We supply foot-care clinics, salons and home users, and need a hand-held nipper for thick, hard toenails.
The nail is cut in short bites, and the tool is washed and sterilised between clients.

1. Sharp edge at least 16 mm long. The tips open at least 7 mm.
2. The hand's force is multiplied at least 2.5 times at the middle of the edge.
3. A squeeze of 300 N on something hard, anywhere along the edge, leaves no permanent bend. Everyday cuts take about 100 N at the grip, and the tool should last 100,000 of them.
4. When squeezed, the edges meet with no more than 0.05 mm of light between them. The tips may not rock out of line by more than 0.1 mm.
5. It opens by itself after each cut. Closing it empty takes no more than 10 N at the grip. Fully open, it spans no more than 75 mm over the handles.
6. It locks shut for storage with the tips no more than 0.3 mm apart. A thumb works the lock with under 10 N, and the lock stays clear of the handles' stroke during use.
7. Locked shut, it fits a steriliser tray bay of 155 x 60 x 15 mm. It weighs no more than 110 g.
8. It withstands washing, disinfectant and steam at 134 °C without rusting.
9. Volume is 20,000 a year.
10. We are a hand-instrument maker with forging, casting, machining, presswork, heat treatment, welding, grinding and polishing. Outside suppliers cover moulding, wire forming, fasteners, plating and sintered parts.

## Design

**What 300 N does to a small lever**

The tray allows 155 mm of length. I put the pivot 35 mm below the tip and the widest part of the grip 73.5 mm below the pivot, for 140 mm overall. The middle of the edge is 25.5 mm from the pivot, so the hand's force is multiplied by 73.5 / 25.5 = 2.9.

Using the tray's full length would move the grip to about 88 mm and raise the ratio to 3.5. It would also load the jaws a fifth harder for the same squeeze, and the jaws are the slenderest loaded part. The shorter handle wins.

A full squeeze puts 300 x 2.88 = 865 N on a nail at mid-edge, and the pivot carries the sum, about 1,165 N. With the nail at the heel end of the sharp edge, the pivot sees about 1,600 N.

**Keeping two thin edges in line**

The simplest joint laps one half over the other on a screw. In a joint 8 mm thick the two halves would be 4 mm each, with their mid-planes 4 mm apart. The pivot load would then twist the jaws out of line with 1,165 x 4 = 4,700 N mm, carried only by the screw head and the faces.

I choose a box joint: a tongue on one half runs between two cheeks on the other, so the load is symmetrical. The tongue is 3.28 mm thick in a 3.3 mm slot, and each cheek is 2.35 mm. With 0.02 mm of play over about 20 mm of guidance, the tip rocks 0.02 x 35 / 20 = 0.035 mm each way.

The 3.45 mm pivot pin is in double shear: 1,600 N over 18.7 mm² is about 86 MPa, so soft 304 wire will do. It is peened into countersinks in the cheeks and ground level, and the tongue turns on it.

The tongue's ends slope at 14 degrees and meet flats in the slot when the tool is 14 degrees open. That stops the tips 2 x 35 x sin 7° = 8.5 mm apart.

**Edges that meet without passing**

Each jaw has a hollow-ground front and a bevel behind it, with a 35 degree wedge between them. The edges meet on the centre plane, and pads at their heels help to take an empty squeeze. The bevel ends at the heel in a 2 mm round, because the jaw is loaded most there. About 18 mm of edge is sharp.

Both halves are 420 stainless, hardened through to about 50 HRC. 304 would resist rust but cannot be hardened to hold an edge.

**Handles for the palm**

The handles are flat inside and round-backed, up to 11 mm thick and 5.7 mm deep, with twelve shallow scallops on each for grip. The neck is slimmest at about 5.4 x 6.8 mm. There 300 N x 50 mm = 15,000 N mm acts on a section modulus of about 25 mm³, giving 600 MPa. The hardened steel yields at about 1,400 MPa.

**Opening by itself**

The springs press 26 mm below the pivot, where the halves part by 6.3 mm over the stroke. To give 4 N at the grip with the jaws shut, they must push there with 4 x 73.5 / 26 = 11 N.

A single leaf of 0.8 x 5.5 mm strip has a stiffness of about 1.8 N/mm. Taking the whole 6.3 mm, it would lose all of its 11 N and go slack near the stop. Two such leaves pressing tip on tip take 3.2 mm each and keep about half their force.

A tab on one leaf lies in a notch in the other, so they cannot slip sideways. Each is held by one M2 screw. The stress at the edge of the screw's head is about 11 x 40 / 0.587 = 750 MPa, which suits hard 301 strip.

**A lock for one thumb**

A wire loop over both handle ends would be simple, but it hangs loose during use and can fall into the stroke. I use a flat bar, 1.5 mm thick, pivoted in a fork at the end of the right handle. It hooks behind a ledge in the left handle.

Hook and ledge are undercut 15 degrees, so the pull of the leaves draws them together. A 0.35 mm gap lets a squeeze release the undercut. A ramp on the hook's nose lets the bar snap in as the handles close.

A 1.4 mm wire presses on the bar's heel, which has two flats 60 degrees apart. One holds the bar across, the other holds it folded in line with its handle.

**Making it at 20,000 a year**

- **Halves:** drop forged, then milled. Forging suits the long tapered handles, and the round backs give the dies their draft. The parting line lies in the middle plane.
- **Leaves:** blanked and bent from hard strip. This needs large bend radii and a notch wider than the strip is thick.
- **Latch:** pierced and blanked from 420 sheet, then hardened. The metal around its eye must be at least about as wide as the sheet is thick.
- **Pins and screws:** cold headed from 304 wire. The screw threads are rolled.
- **Latch spring:** one bend in 301 spring wire.

The pins, screws and latch spring come from outside suppliers, made to our drawings. The rest is made in-house from bar, strip and sheet.

**Order of assembly**

1. Spread the soft cheeks hot, pass the inner jaw through, and press the cheeks shut on the tongue.
2. Drill the pivot through all three layers, harden the pair, and lap the joint free.
3. Peen in the pivot pin.
4. Hook in the latch spring, slide the latch against it, and peen its pin.
5. Grind the faces level, sharpen the edges together, polish and passivate.
6. Screw on the leaves with the handles open, and oil the joint.

**Check against the brief**

1. Edge and opening: met, about 18 mm sharp and 8.5 mm at the tips.
2. Leverage: met, 2.9.
3. Strength: missed at the point. With the whole squeeze on the last 5 mm, the slender tip bends and the jaw's heel reaches its yield. A thicker point would reach less well under a nail's corner. Even so, both jaws must be thickened from root to point before release, then tried with 300 N on the last 5 mm; the inner jaw must still pass through the spread cheeks. The model still has the slender jaws, without this thickening. Elsewhere I estimate 1,100 MPa at the heel's round and 1,280 MPa in the shallow groove across the jaw's root, to be tested. Tiny spots at the tongue's foot and the slot's corner go past yield at 300 N. Before release the foot needs a larger round than its 0.5 mm, the slot's sharp corner needs one too, and the stresses must be worked out again. I expect these spots to last at repeated grips up to about 150 N, so the 100,000 cuts are to be tested.
4. Edges: rocking met, 0.035 mm each way. The edges meet as drawn; the light gap is to be tested on each finished pair.
5. Return: closing force met by calculation, 4 N. Only about 2 N remains wide open, before friction, so self-opening with an oiled joint is to be tested. Span met, 68 mm.
6. Lock: tip gap met, about 0.16 mm with the pin's play included. Thumb force is estimated at 2 N, to be tested. The folded bar clears the stroke but is held lightly: under 2 N at its middle moves it. Pushed inward with the jaws open, it has only the wire to stop it, and about 25 N at the nose would bend that wire. Staying clear in use is therefore still open: the wire or the heel's flats must hold the folded bar harder, within the thumb's 10 N, and the fork needs a solid stop against the inward push.
7. Size and mass: met, 140 x 50 x 11 mm and 95 g. With the bar folded, the tool is about 160 mm long in use.
8. Steam and washing: every piece is stainless and nothing is sealed, but the box cannot be taken apart for cleaning, so a way to wash it with the jaws open has to be worked out and proved. Rust resistance is to be tested.
9. Volume: the processes suit 20,000 a year.

design.py (build123d, millimetres) builds the pieces and their assembly, and ends with product, the parts list, where each made piece names the folder of its shop programs. Its other words: bodies: what moves as one, the first standing still; joins: how the copies of a body hold; joints: a tree, each at 0 in the pose drawn; after: joints that move first; holds_by: the pair that keeps a setting, or hand, or load; stops: copies that meet at the end of a range; order: each copy with the way it comes from, and how far; show: about six seconds of the product at work; stands: false if it is held, hung or bolted down; bends: pressed aside as the other moves; limbs: a latch, tab or flap that bends as part of its piece; yearly: how many are made in a year; spec: the ratings, loads, sizes and flows of such a product; turn: leaves its place by turning.

FILE: design.py
"""Toenail nipper with a box joint, two leaf springs and a latch.

The halves, the latch and its spring are built lying flat: origin at the pivot, +Y toward the tip, +Z the front.
"""
import functools
from math import cos, degrees, radians, sin, tan

from build123d import *

LENGTH, TIP = 140, 35

# Box joint: a six-sided cheek on each face, with gaps to the shoulders of the inner half
SIDE, THICK = 6.5, 8
CHEEK_CORNER, VEE, GAP, SHOULDER_CHAMFER = 8.7, 27, 1, 0.3
GROOVE_R, GROOVE_DEPTH = 0.75, 0.2  # round and shallow, as the grooves cross the loaded roots of jaw and handle
COLLAR, COLLAR_SLOPE = 18, 1
RELIEF, RELIEF_R, CHEEK_ROOT_R = 0.5, 1.5, 2.5
SLOT, TONGUE, TONGUE_CORNER = 3.3, 3.28, 8.3  # the cheeks are pressed tight on the tongue, and the joint is lapped free
TONGUE_R, FOOT_R = (4, 6.5), 0.5  # the tongue's roots at the jaw and the neck, and the feet of its shoulders
OPENING, STOP_FLAT, SLANT = 14, 2.8, 45  # each end of the slot has a flat that stops the tongue and a slant that clears its root
PIVOT_D, PIVOT_HEAD, PIVOT_PLAY = 3.5, 4.5, 0.05  # ground level with the cheeks

# Jaws: the edge is an arc, hollow toward the front
JAW_ROOT, JAW_KNEE, JAW_KNEE_R, HEEL = 13, (5.7, 26), 18, 14.5
EDGE_R, EDGE_MIDDLE, EDGE_Z, CROWN = 35, 25.5, 2.3, 12
WEDGE, LAND, BEVEL_ARC = 35, 0.04, 25  # the bevel behind the edge
RUN_OUT, RUN_OUT_R = 13.9, 2  # where the bevel ends at the heel, at the slant of the ledge's undercut

# Handles: straight from the neck, then bowed. Their inner edges are only broken by polishing
NECK, NECK_R, SPLAY, STRAIGHT, BOW_R, BACK = 18, 14, 22, 40.5, 48, 5.7
HANDLE = [  # distance from the neck, depth, thickness, flat of the front, fullness of the back
    (-1, 6.7, 7.9, 4.5, 1), (0.5, 6, 7.4, 3.5, 0.85), (2.5, 5.5, 7, 2.5, 0.7), (5.5, 5.4, 6.8, 2.5, 0.65),
    (11, 5.5, 7, 2, 0.65), (19, 5.6, 8, 1.5, 0.65), (29, BACK, 9, 1, 0.65), (40, BACK, 10, 1, 0.65),
    (50, BACK, 10.8, 1, 0.65), (59, BACK, 11, 1, 0.65), (68, BACK, 10.4, 1, 0.65), (75, BACK, 9, 1.5, 0.65),
    (80, BACK, 7.5, 2, 0.65), (84, BACK, 7, 2.5, 0.65), (88, BACK, 7, 2.5, 0.65), (93, BACK, 7, 2.5, 0.65)]
SCALLOPS, SCALLOP_FIRST, SCALLOP_PITCH = 12, 25, 4.4
SCALLOP_R, SCALLOP_DEPTH, SCALLOP_WRAP = 3, 0.7, 25
LUG_ROOT, LUG_ROOT_R, LUG_X, LUG_TOP, LUG_R, LUG_THICK, END = (15, -93.6), 3.5, 9.5, -95.4, 4.5, 7, -103.7

# Leaves and their screws
LEAF_T, LEAF_W, LEAF_ANGLE, TAIL, TAIL_W = 0.8, 5.5, 27, 6, 2.5
PRONG, NOTCH_W, TAB, TAB_W = 3.5, 2.3, 3, 2  # notch and tab
LEAF_TRAVEL = 5.2  # how far each leaf swings in from its screw as the jaws open
SCREW_AT, HEAD_D, HEAD_H, HEAD_RIM, DRIVE_W, DRIVE_DEPTH = 53, 4, 2, 0.9, 0.5, 0.9
THREAD, PITCH, SCREW_L, SCREW_HOLE, TAP_DEPTH, DRILL_DEPTH = 2, 0.4, 3, 2.2, 2.9, 3.6  # M2 x 0.4

# Latch and its spring. It opens into line with its handle
LATCH_T, LATCH_W, LATCH_R, LATCH_CURVE, LATCH_STEP, LATCH_SLOT, CATCH_SLOT = 1.5, 6.5, 36, 10.5, 8.2, 1.6, 2
HINGE, HINGE_D, HINGE_HEAD, HINGE_PLAY = (12.1, -98.8), 1.8, 2.6, 0.1  # ground level with the lug
EYE_D, HEEL_FLAT, HEEL_TOP, DETENT, SWING = 1.8, 2.5, 3.5, 60, 62  # the eye, and the two flats of the heel
SAW_R, SAW_CENTRE = 12.5, (5.7, -94.3)  # the sawn floor of the right lug's slot
LEDGE_X, LEDGE_Y, LEDGE_R, UNDERCUT, POCKET = (11.5, 14), -100, 0.5, 15, 2  # the ledge in the left lug's slot
HOOK_W, HOOK_H, HOOK_TOP, HOOK_NECK, HOOK_PLAY, RAMP = 3.4, 1.5, 1, 2.2, 0.35, 40  # the play lets a squeeze free the undercut
WIRE, LOOP_AT, LOOP_R = 1.4, 70.5, 2.1
TANG, TANG_HOLE, LEG_PAST_PIN = 3.7, 1.45, 1.8


def polar(length, angle):
    return Vector(length, 0).rotate(Axis.Z, angle)


BOW_CENTRE = Vector(RELIEF, -NECK) + polar(STRAIGHT, SPLAY - 90) - polar(BOW_R, SPLAY)
EDGE_AXIS = Axis((0, EDGE_MIDDLE, EDGE_Z + EDGE_R), (1, 0, 0))
ACROSS_GROOVES, ACROSS_GAPS = Plane.YZ.rotated((0, 0, VEE)), Plane.YZ.rotated((0, 0, -VEE))
CHEEK_REACH = SIDE * sin(radians(VEE)) + CHEEK_CORNER * cos(radians(VEE))
SHOULDER, GROOVE_AT = CHEEK_REACH + GAP, CHEEK_REACH + GAP / 2
SLOT_END = SIDE * sin(radians(OPENING)) + TONGUE_CORNER * cos(radians(OPENING))
SLANT_END = (SIDE - STOP_FLAT) * sin(radians(SLANT)) + SLOT_END * cos(radians(SLANT))
LATCH_STOP = HINGE[0] + HEEL_FLAT / cos(radians(SWING - DETENT)) + (HINGE[1] - END) * tan(radians(SWING - DETENT))
BEHIND_LEDGE = Plane((-LEDGE_X[1], LEDGE_Y), x_dir=polar(1, 90 - UNDERCUT), z_dir=polar(-1, -UNDERCUT))
LEAF_ROOT = BOW_CENTRE + polar(BOW_R, LEAF_ANGLE)
LEAF_ARM = (LEAF_ROOT.X - LEAF_T * cos(radians(LEAF_ANGLE))) / sin(radians(LEAF_ANGLE))
SCREW_ANGLE = LEAF_ANGLE - SPLAY + degrees((SCREW_AT - STRAIGHT) / BOW_R)
LEAF_BEND = SCREW_ANGLE + degrees(TAIL / BOW_R)


def station(distance, out=0):
    """The plane across the right handle, so far from the neck on a line that runs `out` behind its inner face. X points outward."""
    angle = SPLAY - degrees(max(distance - STRAIGHT, 0) / (BOW_R + out))
    origin = BOW_CENTRE + polar(BOW_R + out, angle) + polar(min(distance - STRAIGHT, 0), angle - 90)
    return Plane(origin, x_dir=polar(1, angle), z_dir=polar(1, angle - 90))


def across_edge(angle):
    """The plane across the cutting edge, so far round its arc from the middle toward the tip."""
    return Plane(Pos(EDGE_AXIS.position) * Rot(90 + angle, 0, 0) * Pos(0, -EDGE_R, 0))


def rounded(corners):
    """A sketch through corners (x, y), or (x, y, radius) where they are round."""
    with BuildSketch() as sketch:
        Polygon(*[corner[:2] for corner in corners], align=None)
        for x, y, radius in (corner for corner in corners if len(corner) == 3):
            fillet(sketch.vertices().sort_by_distance((x, y, 0))[0], radius)
    return sketch.sketch


def outline(corner, slope, jaw_r, neck_r):
    """A half with its jaw on the left. The free ends of its joint start at `corner` and rise at `slope`. It passes clear of the handle's back."""
    root, clear = corner + (SIDE + RELIEF) * tan(radians(slope)), 30
    bow = BOW_CENTRE.X + BOW_R / cos(radians(SPLAY)), BOW_CENTRE.Y, BOW_R
    return [(clear, -NECK), (SIDE, 1.5 - COLLAR), (SIDE, corner), (-RELIEF, root, jaw_r), (-RELIEF, HEEL - 0.7, RELIEF_R), (0, HEEL),
            (0, TIP), (-JAW_KNEE[0], JAW_KNEE[1], JAW_KNEE_R), (-SIDE, JAW_ROOT), (-SIDE, -corner), (RELIEF, -root, neck_r),
            (RELIEF, -NECK, NECK_R), bow, (*LUG_ROOT, LUG_ROOT_R), (LUG_X, LUG_TOP, LUG_R), (LUG_X, END, LUG_R), (clear, END)]


OUTER_OUTLINE, INNER_OUTLINE = outline(CHEEK_CORNER, VEE, RELIEF_R, CHEEK_ROOT_R), outline(TONGUE_CORNER, OPENING, *TONGUE_R)


@functools.cache
def rough_half():
    """The round-backed handle with its scallops, and the slab of the head, before they are cut to their outline."""
    with BuildPart() as part:
        for distance, depth, thickness, flat, full in HANDLE:
            top = thickness / 2
            with BuildSketch(station(distance)):
                with BuildLine():
                    Polyline((-BACK, 0), (-BACK, top), (flat, top))
                    Bezier((flat, top), (flat + full * (depth - flat), top), (depth, full * top), (depth, 0))
                    mirror(about=Plane.XZ)
                make_face()
        loft()
        with Locations(*[station(SCALLOP_FIRST + k * SCALLOP_PITCH, BACK - SCALLOP_DEPTH) for k in range(SCALLOPS)]):
            with Locations((-SCALLOP_WRAP, 0)):
                Torus(SCALLOP_WRAP + SCALLOP_R, SCALLOP_R, major_angle=40, rotation=(0, 0, -20), align=None, mode=Mode.SUBTRACT)
        with BuildSketch(ACROSS_GROOVES):
            collar = -COLLAR * cos(radians(VEE))
            Polygon((collar - COLLAR_SLOPE, 0), (collar, -THICK / 2), (TIP, -THICK / 2), (TIP, THICK / 2), (collar, THICK / 2), align=None)
        extrude(amount=TIP, both=True)
    return part.part


def blind_hole(distance, diameter, depth, point=0.3):
    """A drilled hole in the inner face of the right handle."""
    seat = station(distance)
    with BuildPart() as hole:
        with BuildSketch(seat):
            Polygon((-1, 0), (depth + point * diameter, 0), (depth, diameter / 2), (-1, diameter / 2), align=None)
        revolve(axis=Axis(seat.origin, seat.x_dir))
    return hole.part


def countersunk(diameter, head, thickness):
    """A hole with a countersink at each end, or the pin that is peened into it."""
    top, neck = thickness / 2, (thickness - head + diameter) / 2
    with BuildPart() as part:
        with BuildSketch(Plane.XZ):
            Polygon((0, -top), (head / 2, -top), (diameter / 2, -neck), (diameter / 2, neck), (head / 2, top), (0, top), align=None)
        revolve(axis=Axis.Z)
    return part.part


def hollow():
    """The room behind the edge. Its bevel runs from past the tip to a round at the heel, where the jaw is loaded most."""
    with BuildPart() as part:
        with BuildSketch(across_edge(-BEVEL_ARC)):
            bevel = [(x, x * tan(radians(CROWN + WEDGE)) - LAND) for x in (SIDE, -2 * SIDE)]
            Polygon(*bevel, (SIDE, bevel[1][1]), align=None)
        revolve(axis=EDGE_AXIS, revolution_arc=2 * BEVEL_ARC)
        split(bisect_by=Plane.ZX.rotated((0, 0, UNDERCUT)).offset(RUN_OUT))
        fillet(part.edges().sort_by_distance((0, HEEL, EDGE_Z))[0], RUN_OUT_R)
    return part.part


def half(corners):
    """What both halves share: the outline, the sharpened jaw, and the holes for the pivot and the leaf screw."""
    span = 1, -SIDE - 1
    with BuildPart() as part:
        add(rough_half())
        extrude(rounded(corners), amount=THICK, both=True, mode=Mode.INTERSECT)
        # The hollow-ground front falls away from the edge toward the side
        with BuildSketch(across_edge(0)):
            Polygon(*[(x, x * tan(radians(CROWN))) for x in span], (span[1], THICK), (span[0], THICK), align=None)
        revolve(axis=EDGE_AXIS, mode=Mode.SUBTRACT)
        add(hollow(), mode=Mode.SUBTRACT)
        Hole(PIVOT_D / 2)
        add([blind_hole(SCREW_AT, THREAD, TAP_DEPTH, point=0), blind_hole(SCREW_AT, THREAD - PITCH, DRILL_DEPTH)], mode=Mode.SUBTRACT)
    return part.part


def make_outer_half():
    """Left jaw, box and right handle."""
    with BuildPart() as part:
        add(half(OUTER_OUTLINE))
        # The slot of the box, and the countersinks of the pivot
        with BuildSketch():
            Rectangle(4 * SIDE, 2 * SLOT_END)
            Rectangle(4 * SIDE, 2 * SLANT_END, rotation=SLANT)
        extrude(amount=SLOT / 2, both=True, mode=Mode.SUBTRACT)
        add(countersunk(PIVOT_D, PIVOT_HEAD, THICK), mode=Mode.SUBTRACT)
        # Grooves that complete the hexagon of each cheek
        with BuildSketch(ACROSS_GROOVES):
            with GridLocations(2 * GROOVE_AT, THICK + 2 * (GROOVE_R - GROOVE_DEPTH), 2, 2):
                Circle(GROOVE_R)
        extrude(amount=2 * SIDE, both=True, mode=Mode.SUBTRACT)
        # Fork, pin hole and spring seat of the latch. The fork's floor follows the back, and ends in a flat that stops the open latch
        with BuildSketch():
            with Locations(SAW_CENTRE):
                Circle(SAW_R)
            with Locations((LATCH_STOP, SAW_CENTRE[1])):
                Rectangle(SAW_R, SAW_R, align=Align.MAX)
        extrude(amount=LATCH_SLOT / 2, both=True, mode=Mode.SUBTRACT)
        with Locations(HINGE):
            add(countersunk(HINGE_D, HINGE_HEAD + 1, LUG_THICK + 1), mode=Mode.SUBTRACT)
        add(blind_hole(LOOP_AT, TANG_HOLE, TANG), mode=Mode.SUBTRACT)
    return part.part


def make_inner_half():
    """Right jaw, tongue and left handle."""
    with BuildPart() as part:
        add(half(INNER_OUTLINE).mirror(Plane.YZ))
        # The tongue, between two chamfered shoulders
        with BuildSketch(ACROSS_GAPS):
            shoulder = [(SHOULDER, TONGUE / 2, FOOT_R), (SHOULDER, THICK / 2 - SHOULDER_CHAMFER), (SHOULDER + 1, THICK / 2 - SHOULDER_CHAMFER + 1)]
            add(rounded(shoulder + [(-x, *rest) for x, *rest in reversed(shoulder)]))
            mirror(about=Plane.XZ)
        extrude(amount=2 * SIDE, both=True, mode=Mode.SUBTRACT)
        # The slot of the lug passes under the ledge, and an undercut pocket behind it takes the hook
        with BuildSketch() as slot:
            with Locations((-LEDGE_X[0], LEDGE_Y)):
                Rectangle(LUG_R, 4 * LUG_R, align=(Align.MIN, Align.CENTER))
                Rectangle(4 * LUG_R, 2 * LUG_R, align=(Align.CENTER, Align.MAX))
            fillet(slot.vertices().sort_by_distance((-LEDGE_X[0], LEDGE_Y, 0))[0], LEDGE_R)
        extrude(amount=CATCH_SLOT / 2, both=True, mode=Mode.SUBTRACT)
        with BuildSketch(BEHIND_LEDGE):
            SlotOverall(2 * POCKET, CATCH_SLOT)
        extrude(amount=3 * HOOK_W, mode=Mode.SUBTRACT)
    return part.part


def make_pivot_pin():
    return countersunk(PIVOT_D - PIVOT_PLAY, PIVOT_HEAD, THICK)


def make_latch_pin():
    return countersunk(HINGE_D - HINGE_PLAY, HINGE_HEAD, LUG_THICK)


FORK_END = [(LEAF_ARM + PRONG, LEAF_W / 2, 0.5), (LEAF_ARM + PRONG, NOTCH_W / 2, 0.5), (LEAF_ARM, NOTCH_W / 2, 0.4)]
TAB_END = [(LEAF_ARM, LEAF_W / 2, 0.5), (LEAF_ARM, TAB_W / 2, 0.4), (LEAF_ARM + TAB, TAB_W / 2, 0.8)]


def leaf_outline(end, screw, tail):
    """A leaf's outline, with its screw and the end of its tail at these places along it."""
    side = [(tail, TAIL_W / 2, 0.8), (screw, LEAF_W / 2, 5), *end]
    return side + [(x, -y, radius) for x, y, radius in reversed(side)]


def along_tail(angle):
    """A place on the back of a leaf, so far round its curved tail."""
    return Pos(0, 0, BOW_R) * Rot(0, angle, 0) * Pos(0, 0, -BOW_R)


def leaf(end):
    """The arm runs along +X. Behind the origin the strip curves up, to lie in the bow of the handle; it is bent further than it sits."""
    screw, tail = (-(BOW_R - LEAF_T / 2) * sin(radians(angle)) for angle in (SCREW_ANGLE, LEAF_BEND))
    with BuildPart() as part:
        with BuildSketch(Plane.YZ) as strip:
            Rectangle(2 * LEAF_W, LEAF_T, align=(Align.CENTER, Align.MIN))
        revolve(axis=Axis((0, 0, BOW_R), (0, 1, 0)), revolution_arc=LEAF_BEND)
        extrude(strip.sketch, amount=LEAF_ARM + 2 * PRONG)
        extrude(rounded(leaf_outline(end, screw, tail)), amount=BOW_R, both=True, mode=Mode.INTERSECT)
        with Locations(along_tail(SCREW_ANGLE)):
            Hole(SCREW_HOLE / 2)
    return part.part


def make_fork_leaf():
    return leaf(FORK_END)


def make_tab_leaf():
    return leaf(TAB_END)


def make_leaf_screw():
    with BuildPart() as part:
        with BuildSketch(Plane.XZ):
            with BuildLine():
                Polyline((0, HEAD_H), (0, -SCREW_L), (THREAD / 2, -SCREW_L), (THREAD / 2, 0), (HEAD_D / 2, 0), (HEAD_D / 2, HEAD_RIM))
                TangentArc((0, HEAD_H), (HEAD_D / 2, HEAD_RIM), tangent=(1, 0))
            make_face()
        revolve(axis=Axis.Z)
        with Locations((0, 0, HEAD_H)):
            Box(2 * HEAD_D, DRIVE_W, 2 * DRIVE_DEPTH, mode=Mode.SUBTRACT)
    return part.part


def latch_outline():
    """A curved bar. Its heel has two flats for the spring; the upright one reaches past the pin both ways and holds the bar across.
    The ramp of its nose rides under the ledge as the jaws shut, and the undercut hook springs up behind it."""
    heel = Vector(HINGE) + Vector(HEEL_FLAT, -HEEL_FLAT * tan(radians(DETENT / 2)))
    slope, flat_slope, inside = tan(radians(LATCH_CURVE)), tan(radians(90 - DETENT)), LATCH_R - LATCH_W
    low, high = (TIP - LENGTH + LATCH_R - radius / cos(radians(LATCH_CURVE)) for radius in (LATCH_R, inside))
    belly = (heel.Y - low - heel.X * flat_slope) / (slope - flat_slope)
    shoulder, catch, top, under = 1 - LEDGE_X[0], -LEDGE_X[1] - HOOK_PLAY, LEDGE_Y + HOOK_H, LEDGE_Y - HOOK_NECK
    lean, point = tan(radians(UNDERCUT)), top - (HOOK_W - HOOK_TOP) * tan(radians(RAMP))
    upper_edge = [(heel.X, heel.Y, 0.4), (heel.X, HINGE[1] + HEEL_TOP, 0.5), (LATCH_STEP, high + LATCH_STEP * slope, 5),
                  (0, high, inside), (shoulder, high - shoulder * slope, 0.8)]
    notch = [(shoulder, LEDGE_Y + 0.3, 0.6), (catch - 0.6 * lean, LEDGE_Y - 0.6, 0.4)]
    hook = [(catch + HOOK_H * lean, top, 0.6), (catch - HOOK_TOP, top, 1), (catch - HOOK_W, point, 0.5), (catch - HOOK_W / 2, under, 1)]
    lower_edge = [(-LATCH_STEP - 1.2, under + 0.5, 0.8), (-LATCH_STEP, low + LATCH_STEP * slope, 0.4), (0, low, LATCH_R), (belly, low + belly * slope, 4)]
    return upper_edge + notch + hook + lower_edge


def make_latch():
    with BuildPart() as part:
        extrude(rounded(latch_outline()), amount=LATCH_T / 2, both=True)
        with Locations(HINGE):
            Hole(EYE_D / 2)
    return part.part


def spring_path():
    seat, leg = station(LOOP_AT), HINGE[0] + HEEL_FLAT + WIRE / 2
    knee = seat.origin - seat.x_dir * ((seat.origin.X - leg) / seat.x_dir.X)
    return [seat.origin + seat.x_dir * TANG, knee, Vector(leg, HINGE[1] - LEG_PAST_PIN)]


def make_latch_spring():
    """A crook of wire, bent further open than it sits. Its leg presses on the heel of the latch, which keeps its tang in the handle."""
    with BuildPart() as part:
        with BuildLine() as path:
            FilletPolyline(*spring_path(), radius=LOOP_R)
        with BuildSketch(Plane(path.line @ 0, z_dir=path.line % 0)):
            Circle(WIRE / 2)
        sweep()
    return part.part


UPRIGHT = Location((0, 0, LENGTH - TIP), (90, 0, 0))
TURNED = UPRIGHT * Rot(0, 180, 0)
LEAF_SEAT = Location(Plane(LEAF_ROOT, x_dir=polar(1, LEAF_ANGLE + 90), z_dir=polar(-1, LEAF_ANGLE)))
SCREW_SEAT = LEAF_SEAT * along_tail(SCREW_ANGLE) * Pos(0, 0, LEAF_T) * Rot(0, 0, 90)

if __name__ == "__main__":
    leaf_screw = make_leaf_screw()
    assembly = Compound(children=[
        UPRIGHT * make_outer_half(),  # Outer half-1
        UPRIGHT * make_inner_half(),  # Inner half-1
        UPRIGHT * make_pivot_pin(),  # Pivot pin-1
        UPRIGHT * LEAF_SEAT * make_fork_leaf(),  # Fork leaf-1
        TURNED * LEAF_SEAT * make_tab_leaf(),  # Tab leaf-1
        UPRIGHT * SCREW_SEAT * leaf_screw,  # Leaf screw-1
        TURNED * SCREW_SEAT * leaf_screw,  # Leaf screw-2
        UPRIGHT * make_latch(),  # Latch-1
        UPRIGHT * Pos(*HINGE) * make_latch_pin(),  # Latch pin-1
        UPRIGHT * make_latch_spring(),  # Latch spring-1
    ])


def placed(place, point=(0, 0, 0)):
    return list((place * Pos(*point)).position)


def direction(place, way):
    return placed(Rot(*place.orientation), way)


def piece(folder, material, **more):
    return {"folder": folder, "material": material, "finish": "polished stainless steel", **more}


def tapped(side):
    mouth, foot = (station(SCREW_AT).from_local_coords((depth, 0)) for depth in (0, TAP_DEPTH))
    return [{"male": False, "d": THREAD, "pitch": PITCH, "from": [side * mouth.X, mouth.Y, 0], "to": [side * foot.X, foot.Y, 0]}]


WAY_IN_CENTRE, WAY_IN_STEP = (-1.2, 2), 2.2
GRIP = placed(UPRIGHT, BOW_CENTRE + polar(BOW_R + BACK, 0))
FLEX_ROOT = placed(along_tail(SCREW_ANGLE) * Pos(HEAD_D / 2 + 0.5, 0, LEAF_T / 2))
OPEN, SHUT = {"open": OPENING, "fork arm": -LEAF_TRAVEL, "tab arm": -LEAF_TRAVEL}, {"open": 0, "fork arm": 0, "tab arm": 0}

product = {
    "name": "Toenail nipper with box joint, double spring and latch",
    "yearly": 20000,
    "pieces": {
        # The halves are interlocked soft, then drilled, hardened right through, riveted, ground and sharpened as a pair
        "Outer half": piece("outer_half", "stainless steel 420", threads=tapped(1)),
        "Inner half": piece("inner_half", "stainless steel 420", threads=tapped(-1)),
        "Pivot pin": piece("pivot_pin", "stainless steel 304", set=True),
        "Fork leaf": piece("fork_leaf", "stainless spring steel 301", flexible=True),
        "Tab leaf": piece("tab_leaf", "stainless spring steel 301", flexible=True),
        "Leaf screw": piece("leaf_screw", "stainless steel 304",
                            threads=[{"male": True, "d": THREAD, "pitch": PITCH, "from": [0, 0, -PITCH], "to": [0, 0, -SCREW_L]}]),
        "Latch": piece("latch", "stainless steel 420"),
        "Latch pin": piece("latch_pin", "stainless steel 304", set=True),
        "Latch spring": piece("latch_spring", "stainless spring steel 301", flexible=True)},
    "bodies": {"outer": ["Outer half-1"], "inner": ["Inner half-1", "Tab leaf-1", "Leaf screw-2"], "latch": ["Latch-1"]},
    # The pins are peened, then ground level with the faces
    "joins": [["Pivot pin-1", "Outer half-1", "stake"], ["Latch pin-1", "Outer half-1", "stake"]],
    "joints": [
        {"name": "open", "type": "hinge", "on": "outer", "moves": "inner", "at": placed(UPRIGHT), "axis": [0, 1, 0],
         "range": [0, OPENING], "after": {"unlatch": DETENT}},
        {"name": "unlatch", "type": "hinge", "on": "outer", "moves": "latch", "at": placed(UPRIGHT, HINGE), "axis": [0, -1, 0],
         "range": [0, SWING], "holds_by": ["Latch spring-1", "Latch-1"]}],
    # Shut, the edges meet and the pads at their heels take the squeeze; open, the tongue's corners meet the flats of the slot
    "stops": [{"joint": "open", "at": 0, "between": ["Inner half-1", "Outer half-1"]},
              {"joint": "open", "at": OPENING, "between": ["Inner half-1", "Outer half-1"]},
              {"joint": "unlatch", "at": 0, "between": ["Latch-1", "Inner half-1"]},
              {"joint": "unlatch", "at": SWING, "between": ["Latch-1", "Outer half-1"]}],
    # The wire holds the latch across or folded. Pushed in past 0 with the jaws open, the heel presses the wire on the floor of the fork
    "bends": [["Latch spring-1", "Latch-1"]],

    # The leaves press tip on tip and drive the joint open, so they are bent most with the jaws shut.
    "limbs": [{"name": name, "of": copy, "box": [[FLEX_ROOT[0], -LEAF_W, -LEAF_T], [LEAF_ARM + 2 * PRONG, LEAF_W, TAIL]],
               "at": placed(side * LEAF_SEAT, FLEX_ROOT), "axis": direction(side * LEAF_SEAT, (0, 1, 0)),
               "range": [-LEAF_TRAVEL, 0], "after": {"unlatch": DETENT, "open": OPENING}}
              for name, copy, side in (("fork arm", "Fork leaf-1", UPRIGHT), ("tab arm", "Tab leaf-1", TURNED))],
    "order": [
        {"put": ["Inner half-1"]},
        # The soft box is spread hot for the jaw to pass, and pressed shut again before the pair is drilled and hardened.
        {"put": ["Outer half-1"], "turn": {"at": placed(UPRIGHT, WAY_IN_CENTRE), "axis": [0, -1, 0], "angle": 90 - VEE},
         "path": [[WAY_IN_STEP, 0, 0], [0, 0, 50]]},
        {"put": ["Pivot pin-1"], "from": [0, -1, 0], "travel": 15},
        {"put": ["Latch spring-1"], "from": direction(UPRIGHT, -station(LOOP_AT).x_dir), "travel": 10},
        {"put": ["Latch-1"], "from": [0, 0, -1], "travel": 15},
        {"put": ["Latch pin-1"], "from": [0, -1, 0], "travel": 15},
        {"put": ["Fork leaf-1"], "from": [0, -1, 0], "travel": 15},
        {"put": ["Leaf screw-1"], "from": direction(UPRIGHT * SCREW_SEAT, (0, 0, 1)), "travel": 8},
        {"put": ["Tab leaf-1"], "path": [[1, 0, -2], [0, -15, 0]]},
        {"put": ["Leaf screw-2"], "from": direction(TURNED * SCREW_SEAT, (0, 0, 1)), "travel": 8}],
    "show": [{"move": {"unlatch": DETENT}, "seconds": 1},
             *[{"move": move, "seconds": 1} for move in (OPEN, SHUT, OPEN, SHUT)],
             {"move": {"unlatch": 0}, "seconds": 1}],
    "stands": False,
    "spec": {"size": [50, 11, LENGTH], "grams": 95,
             "loads": [{"on": copy, "newtons": 300, "way": [-side, 0, 0], "at": [side * GRIP[0], *GRIP[1:]]}
                       for copy, side in (("Outer half-1", 1), ("Inner half-1", -1))]},
}
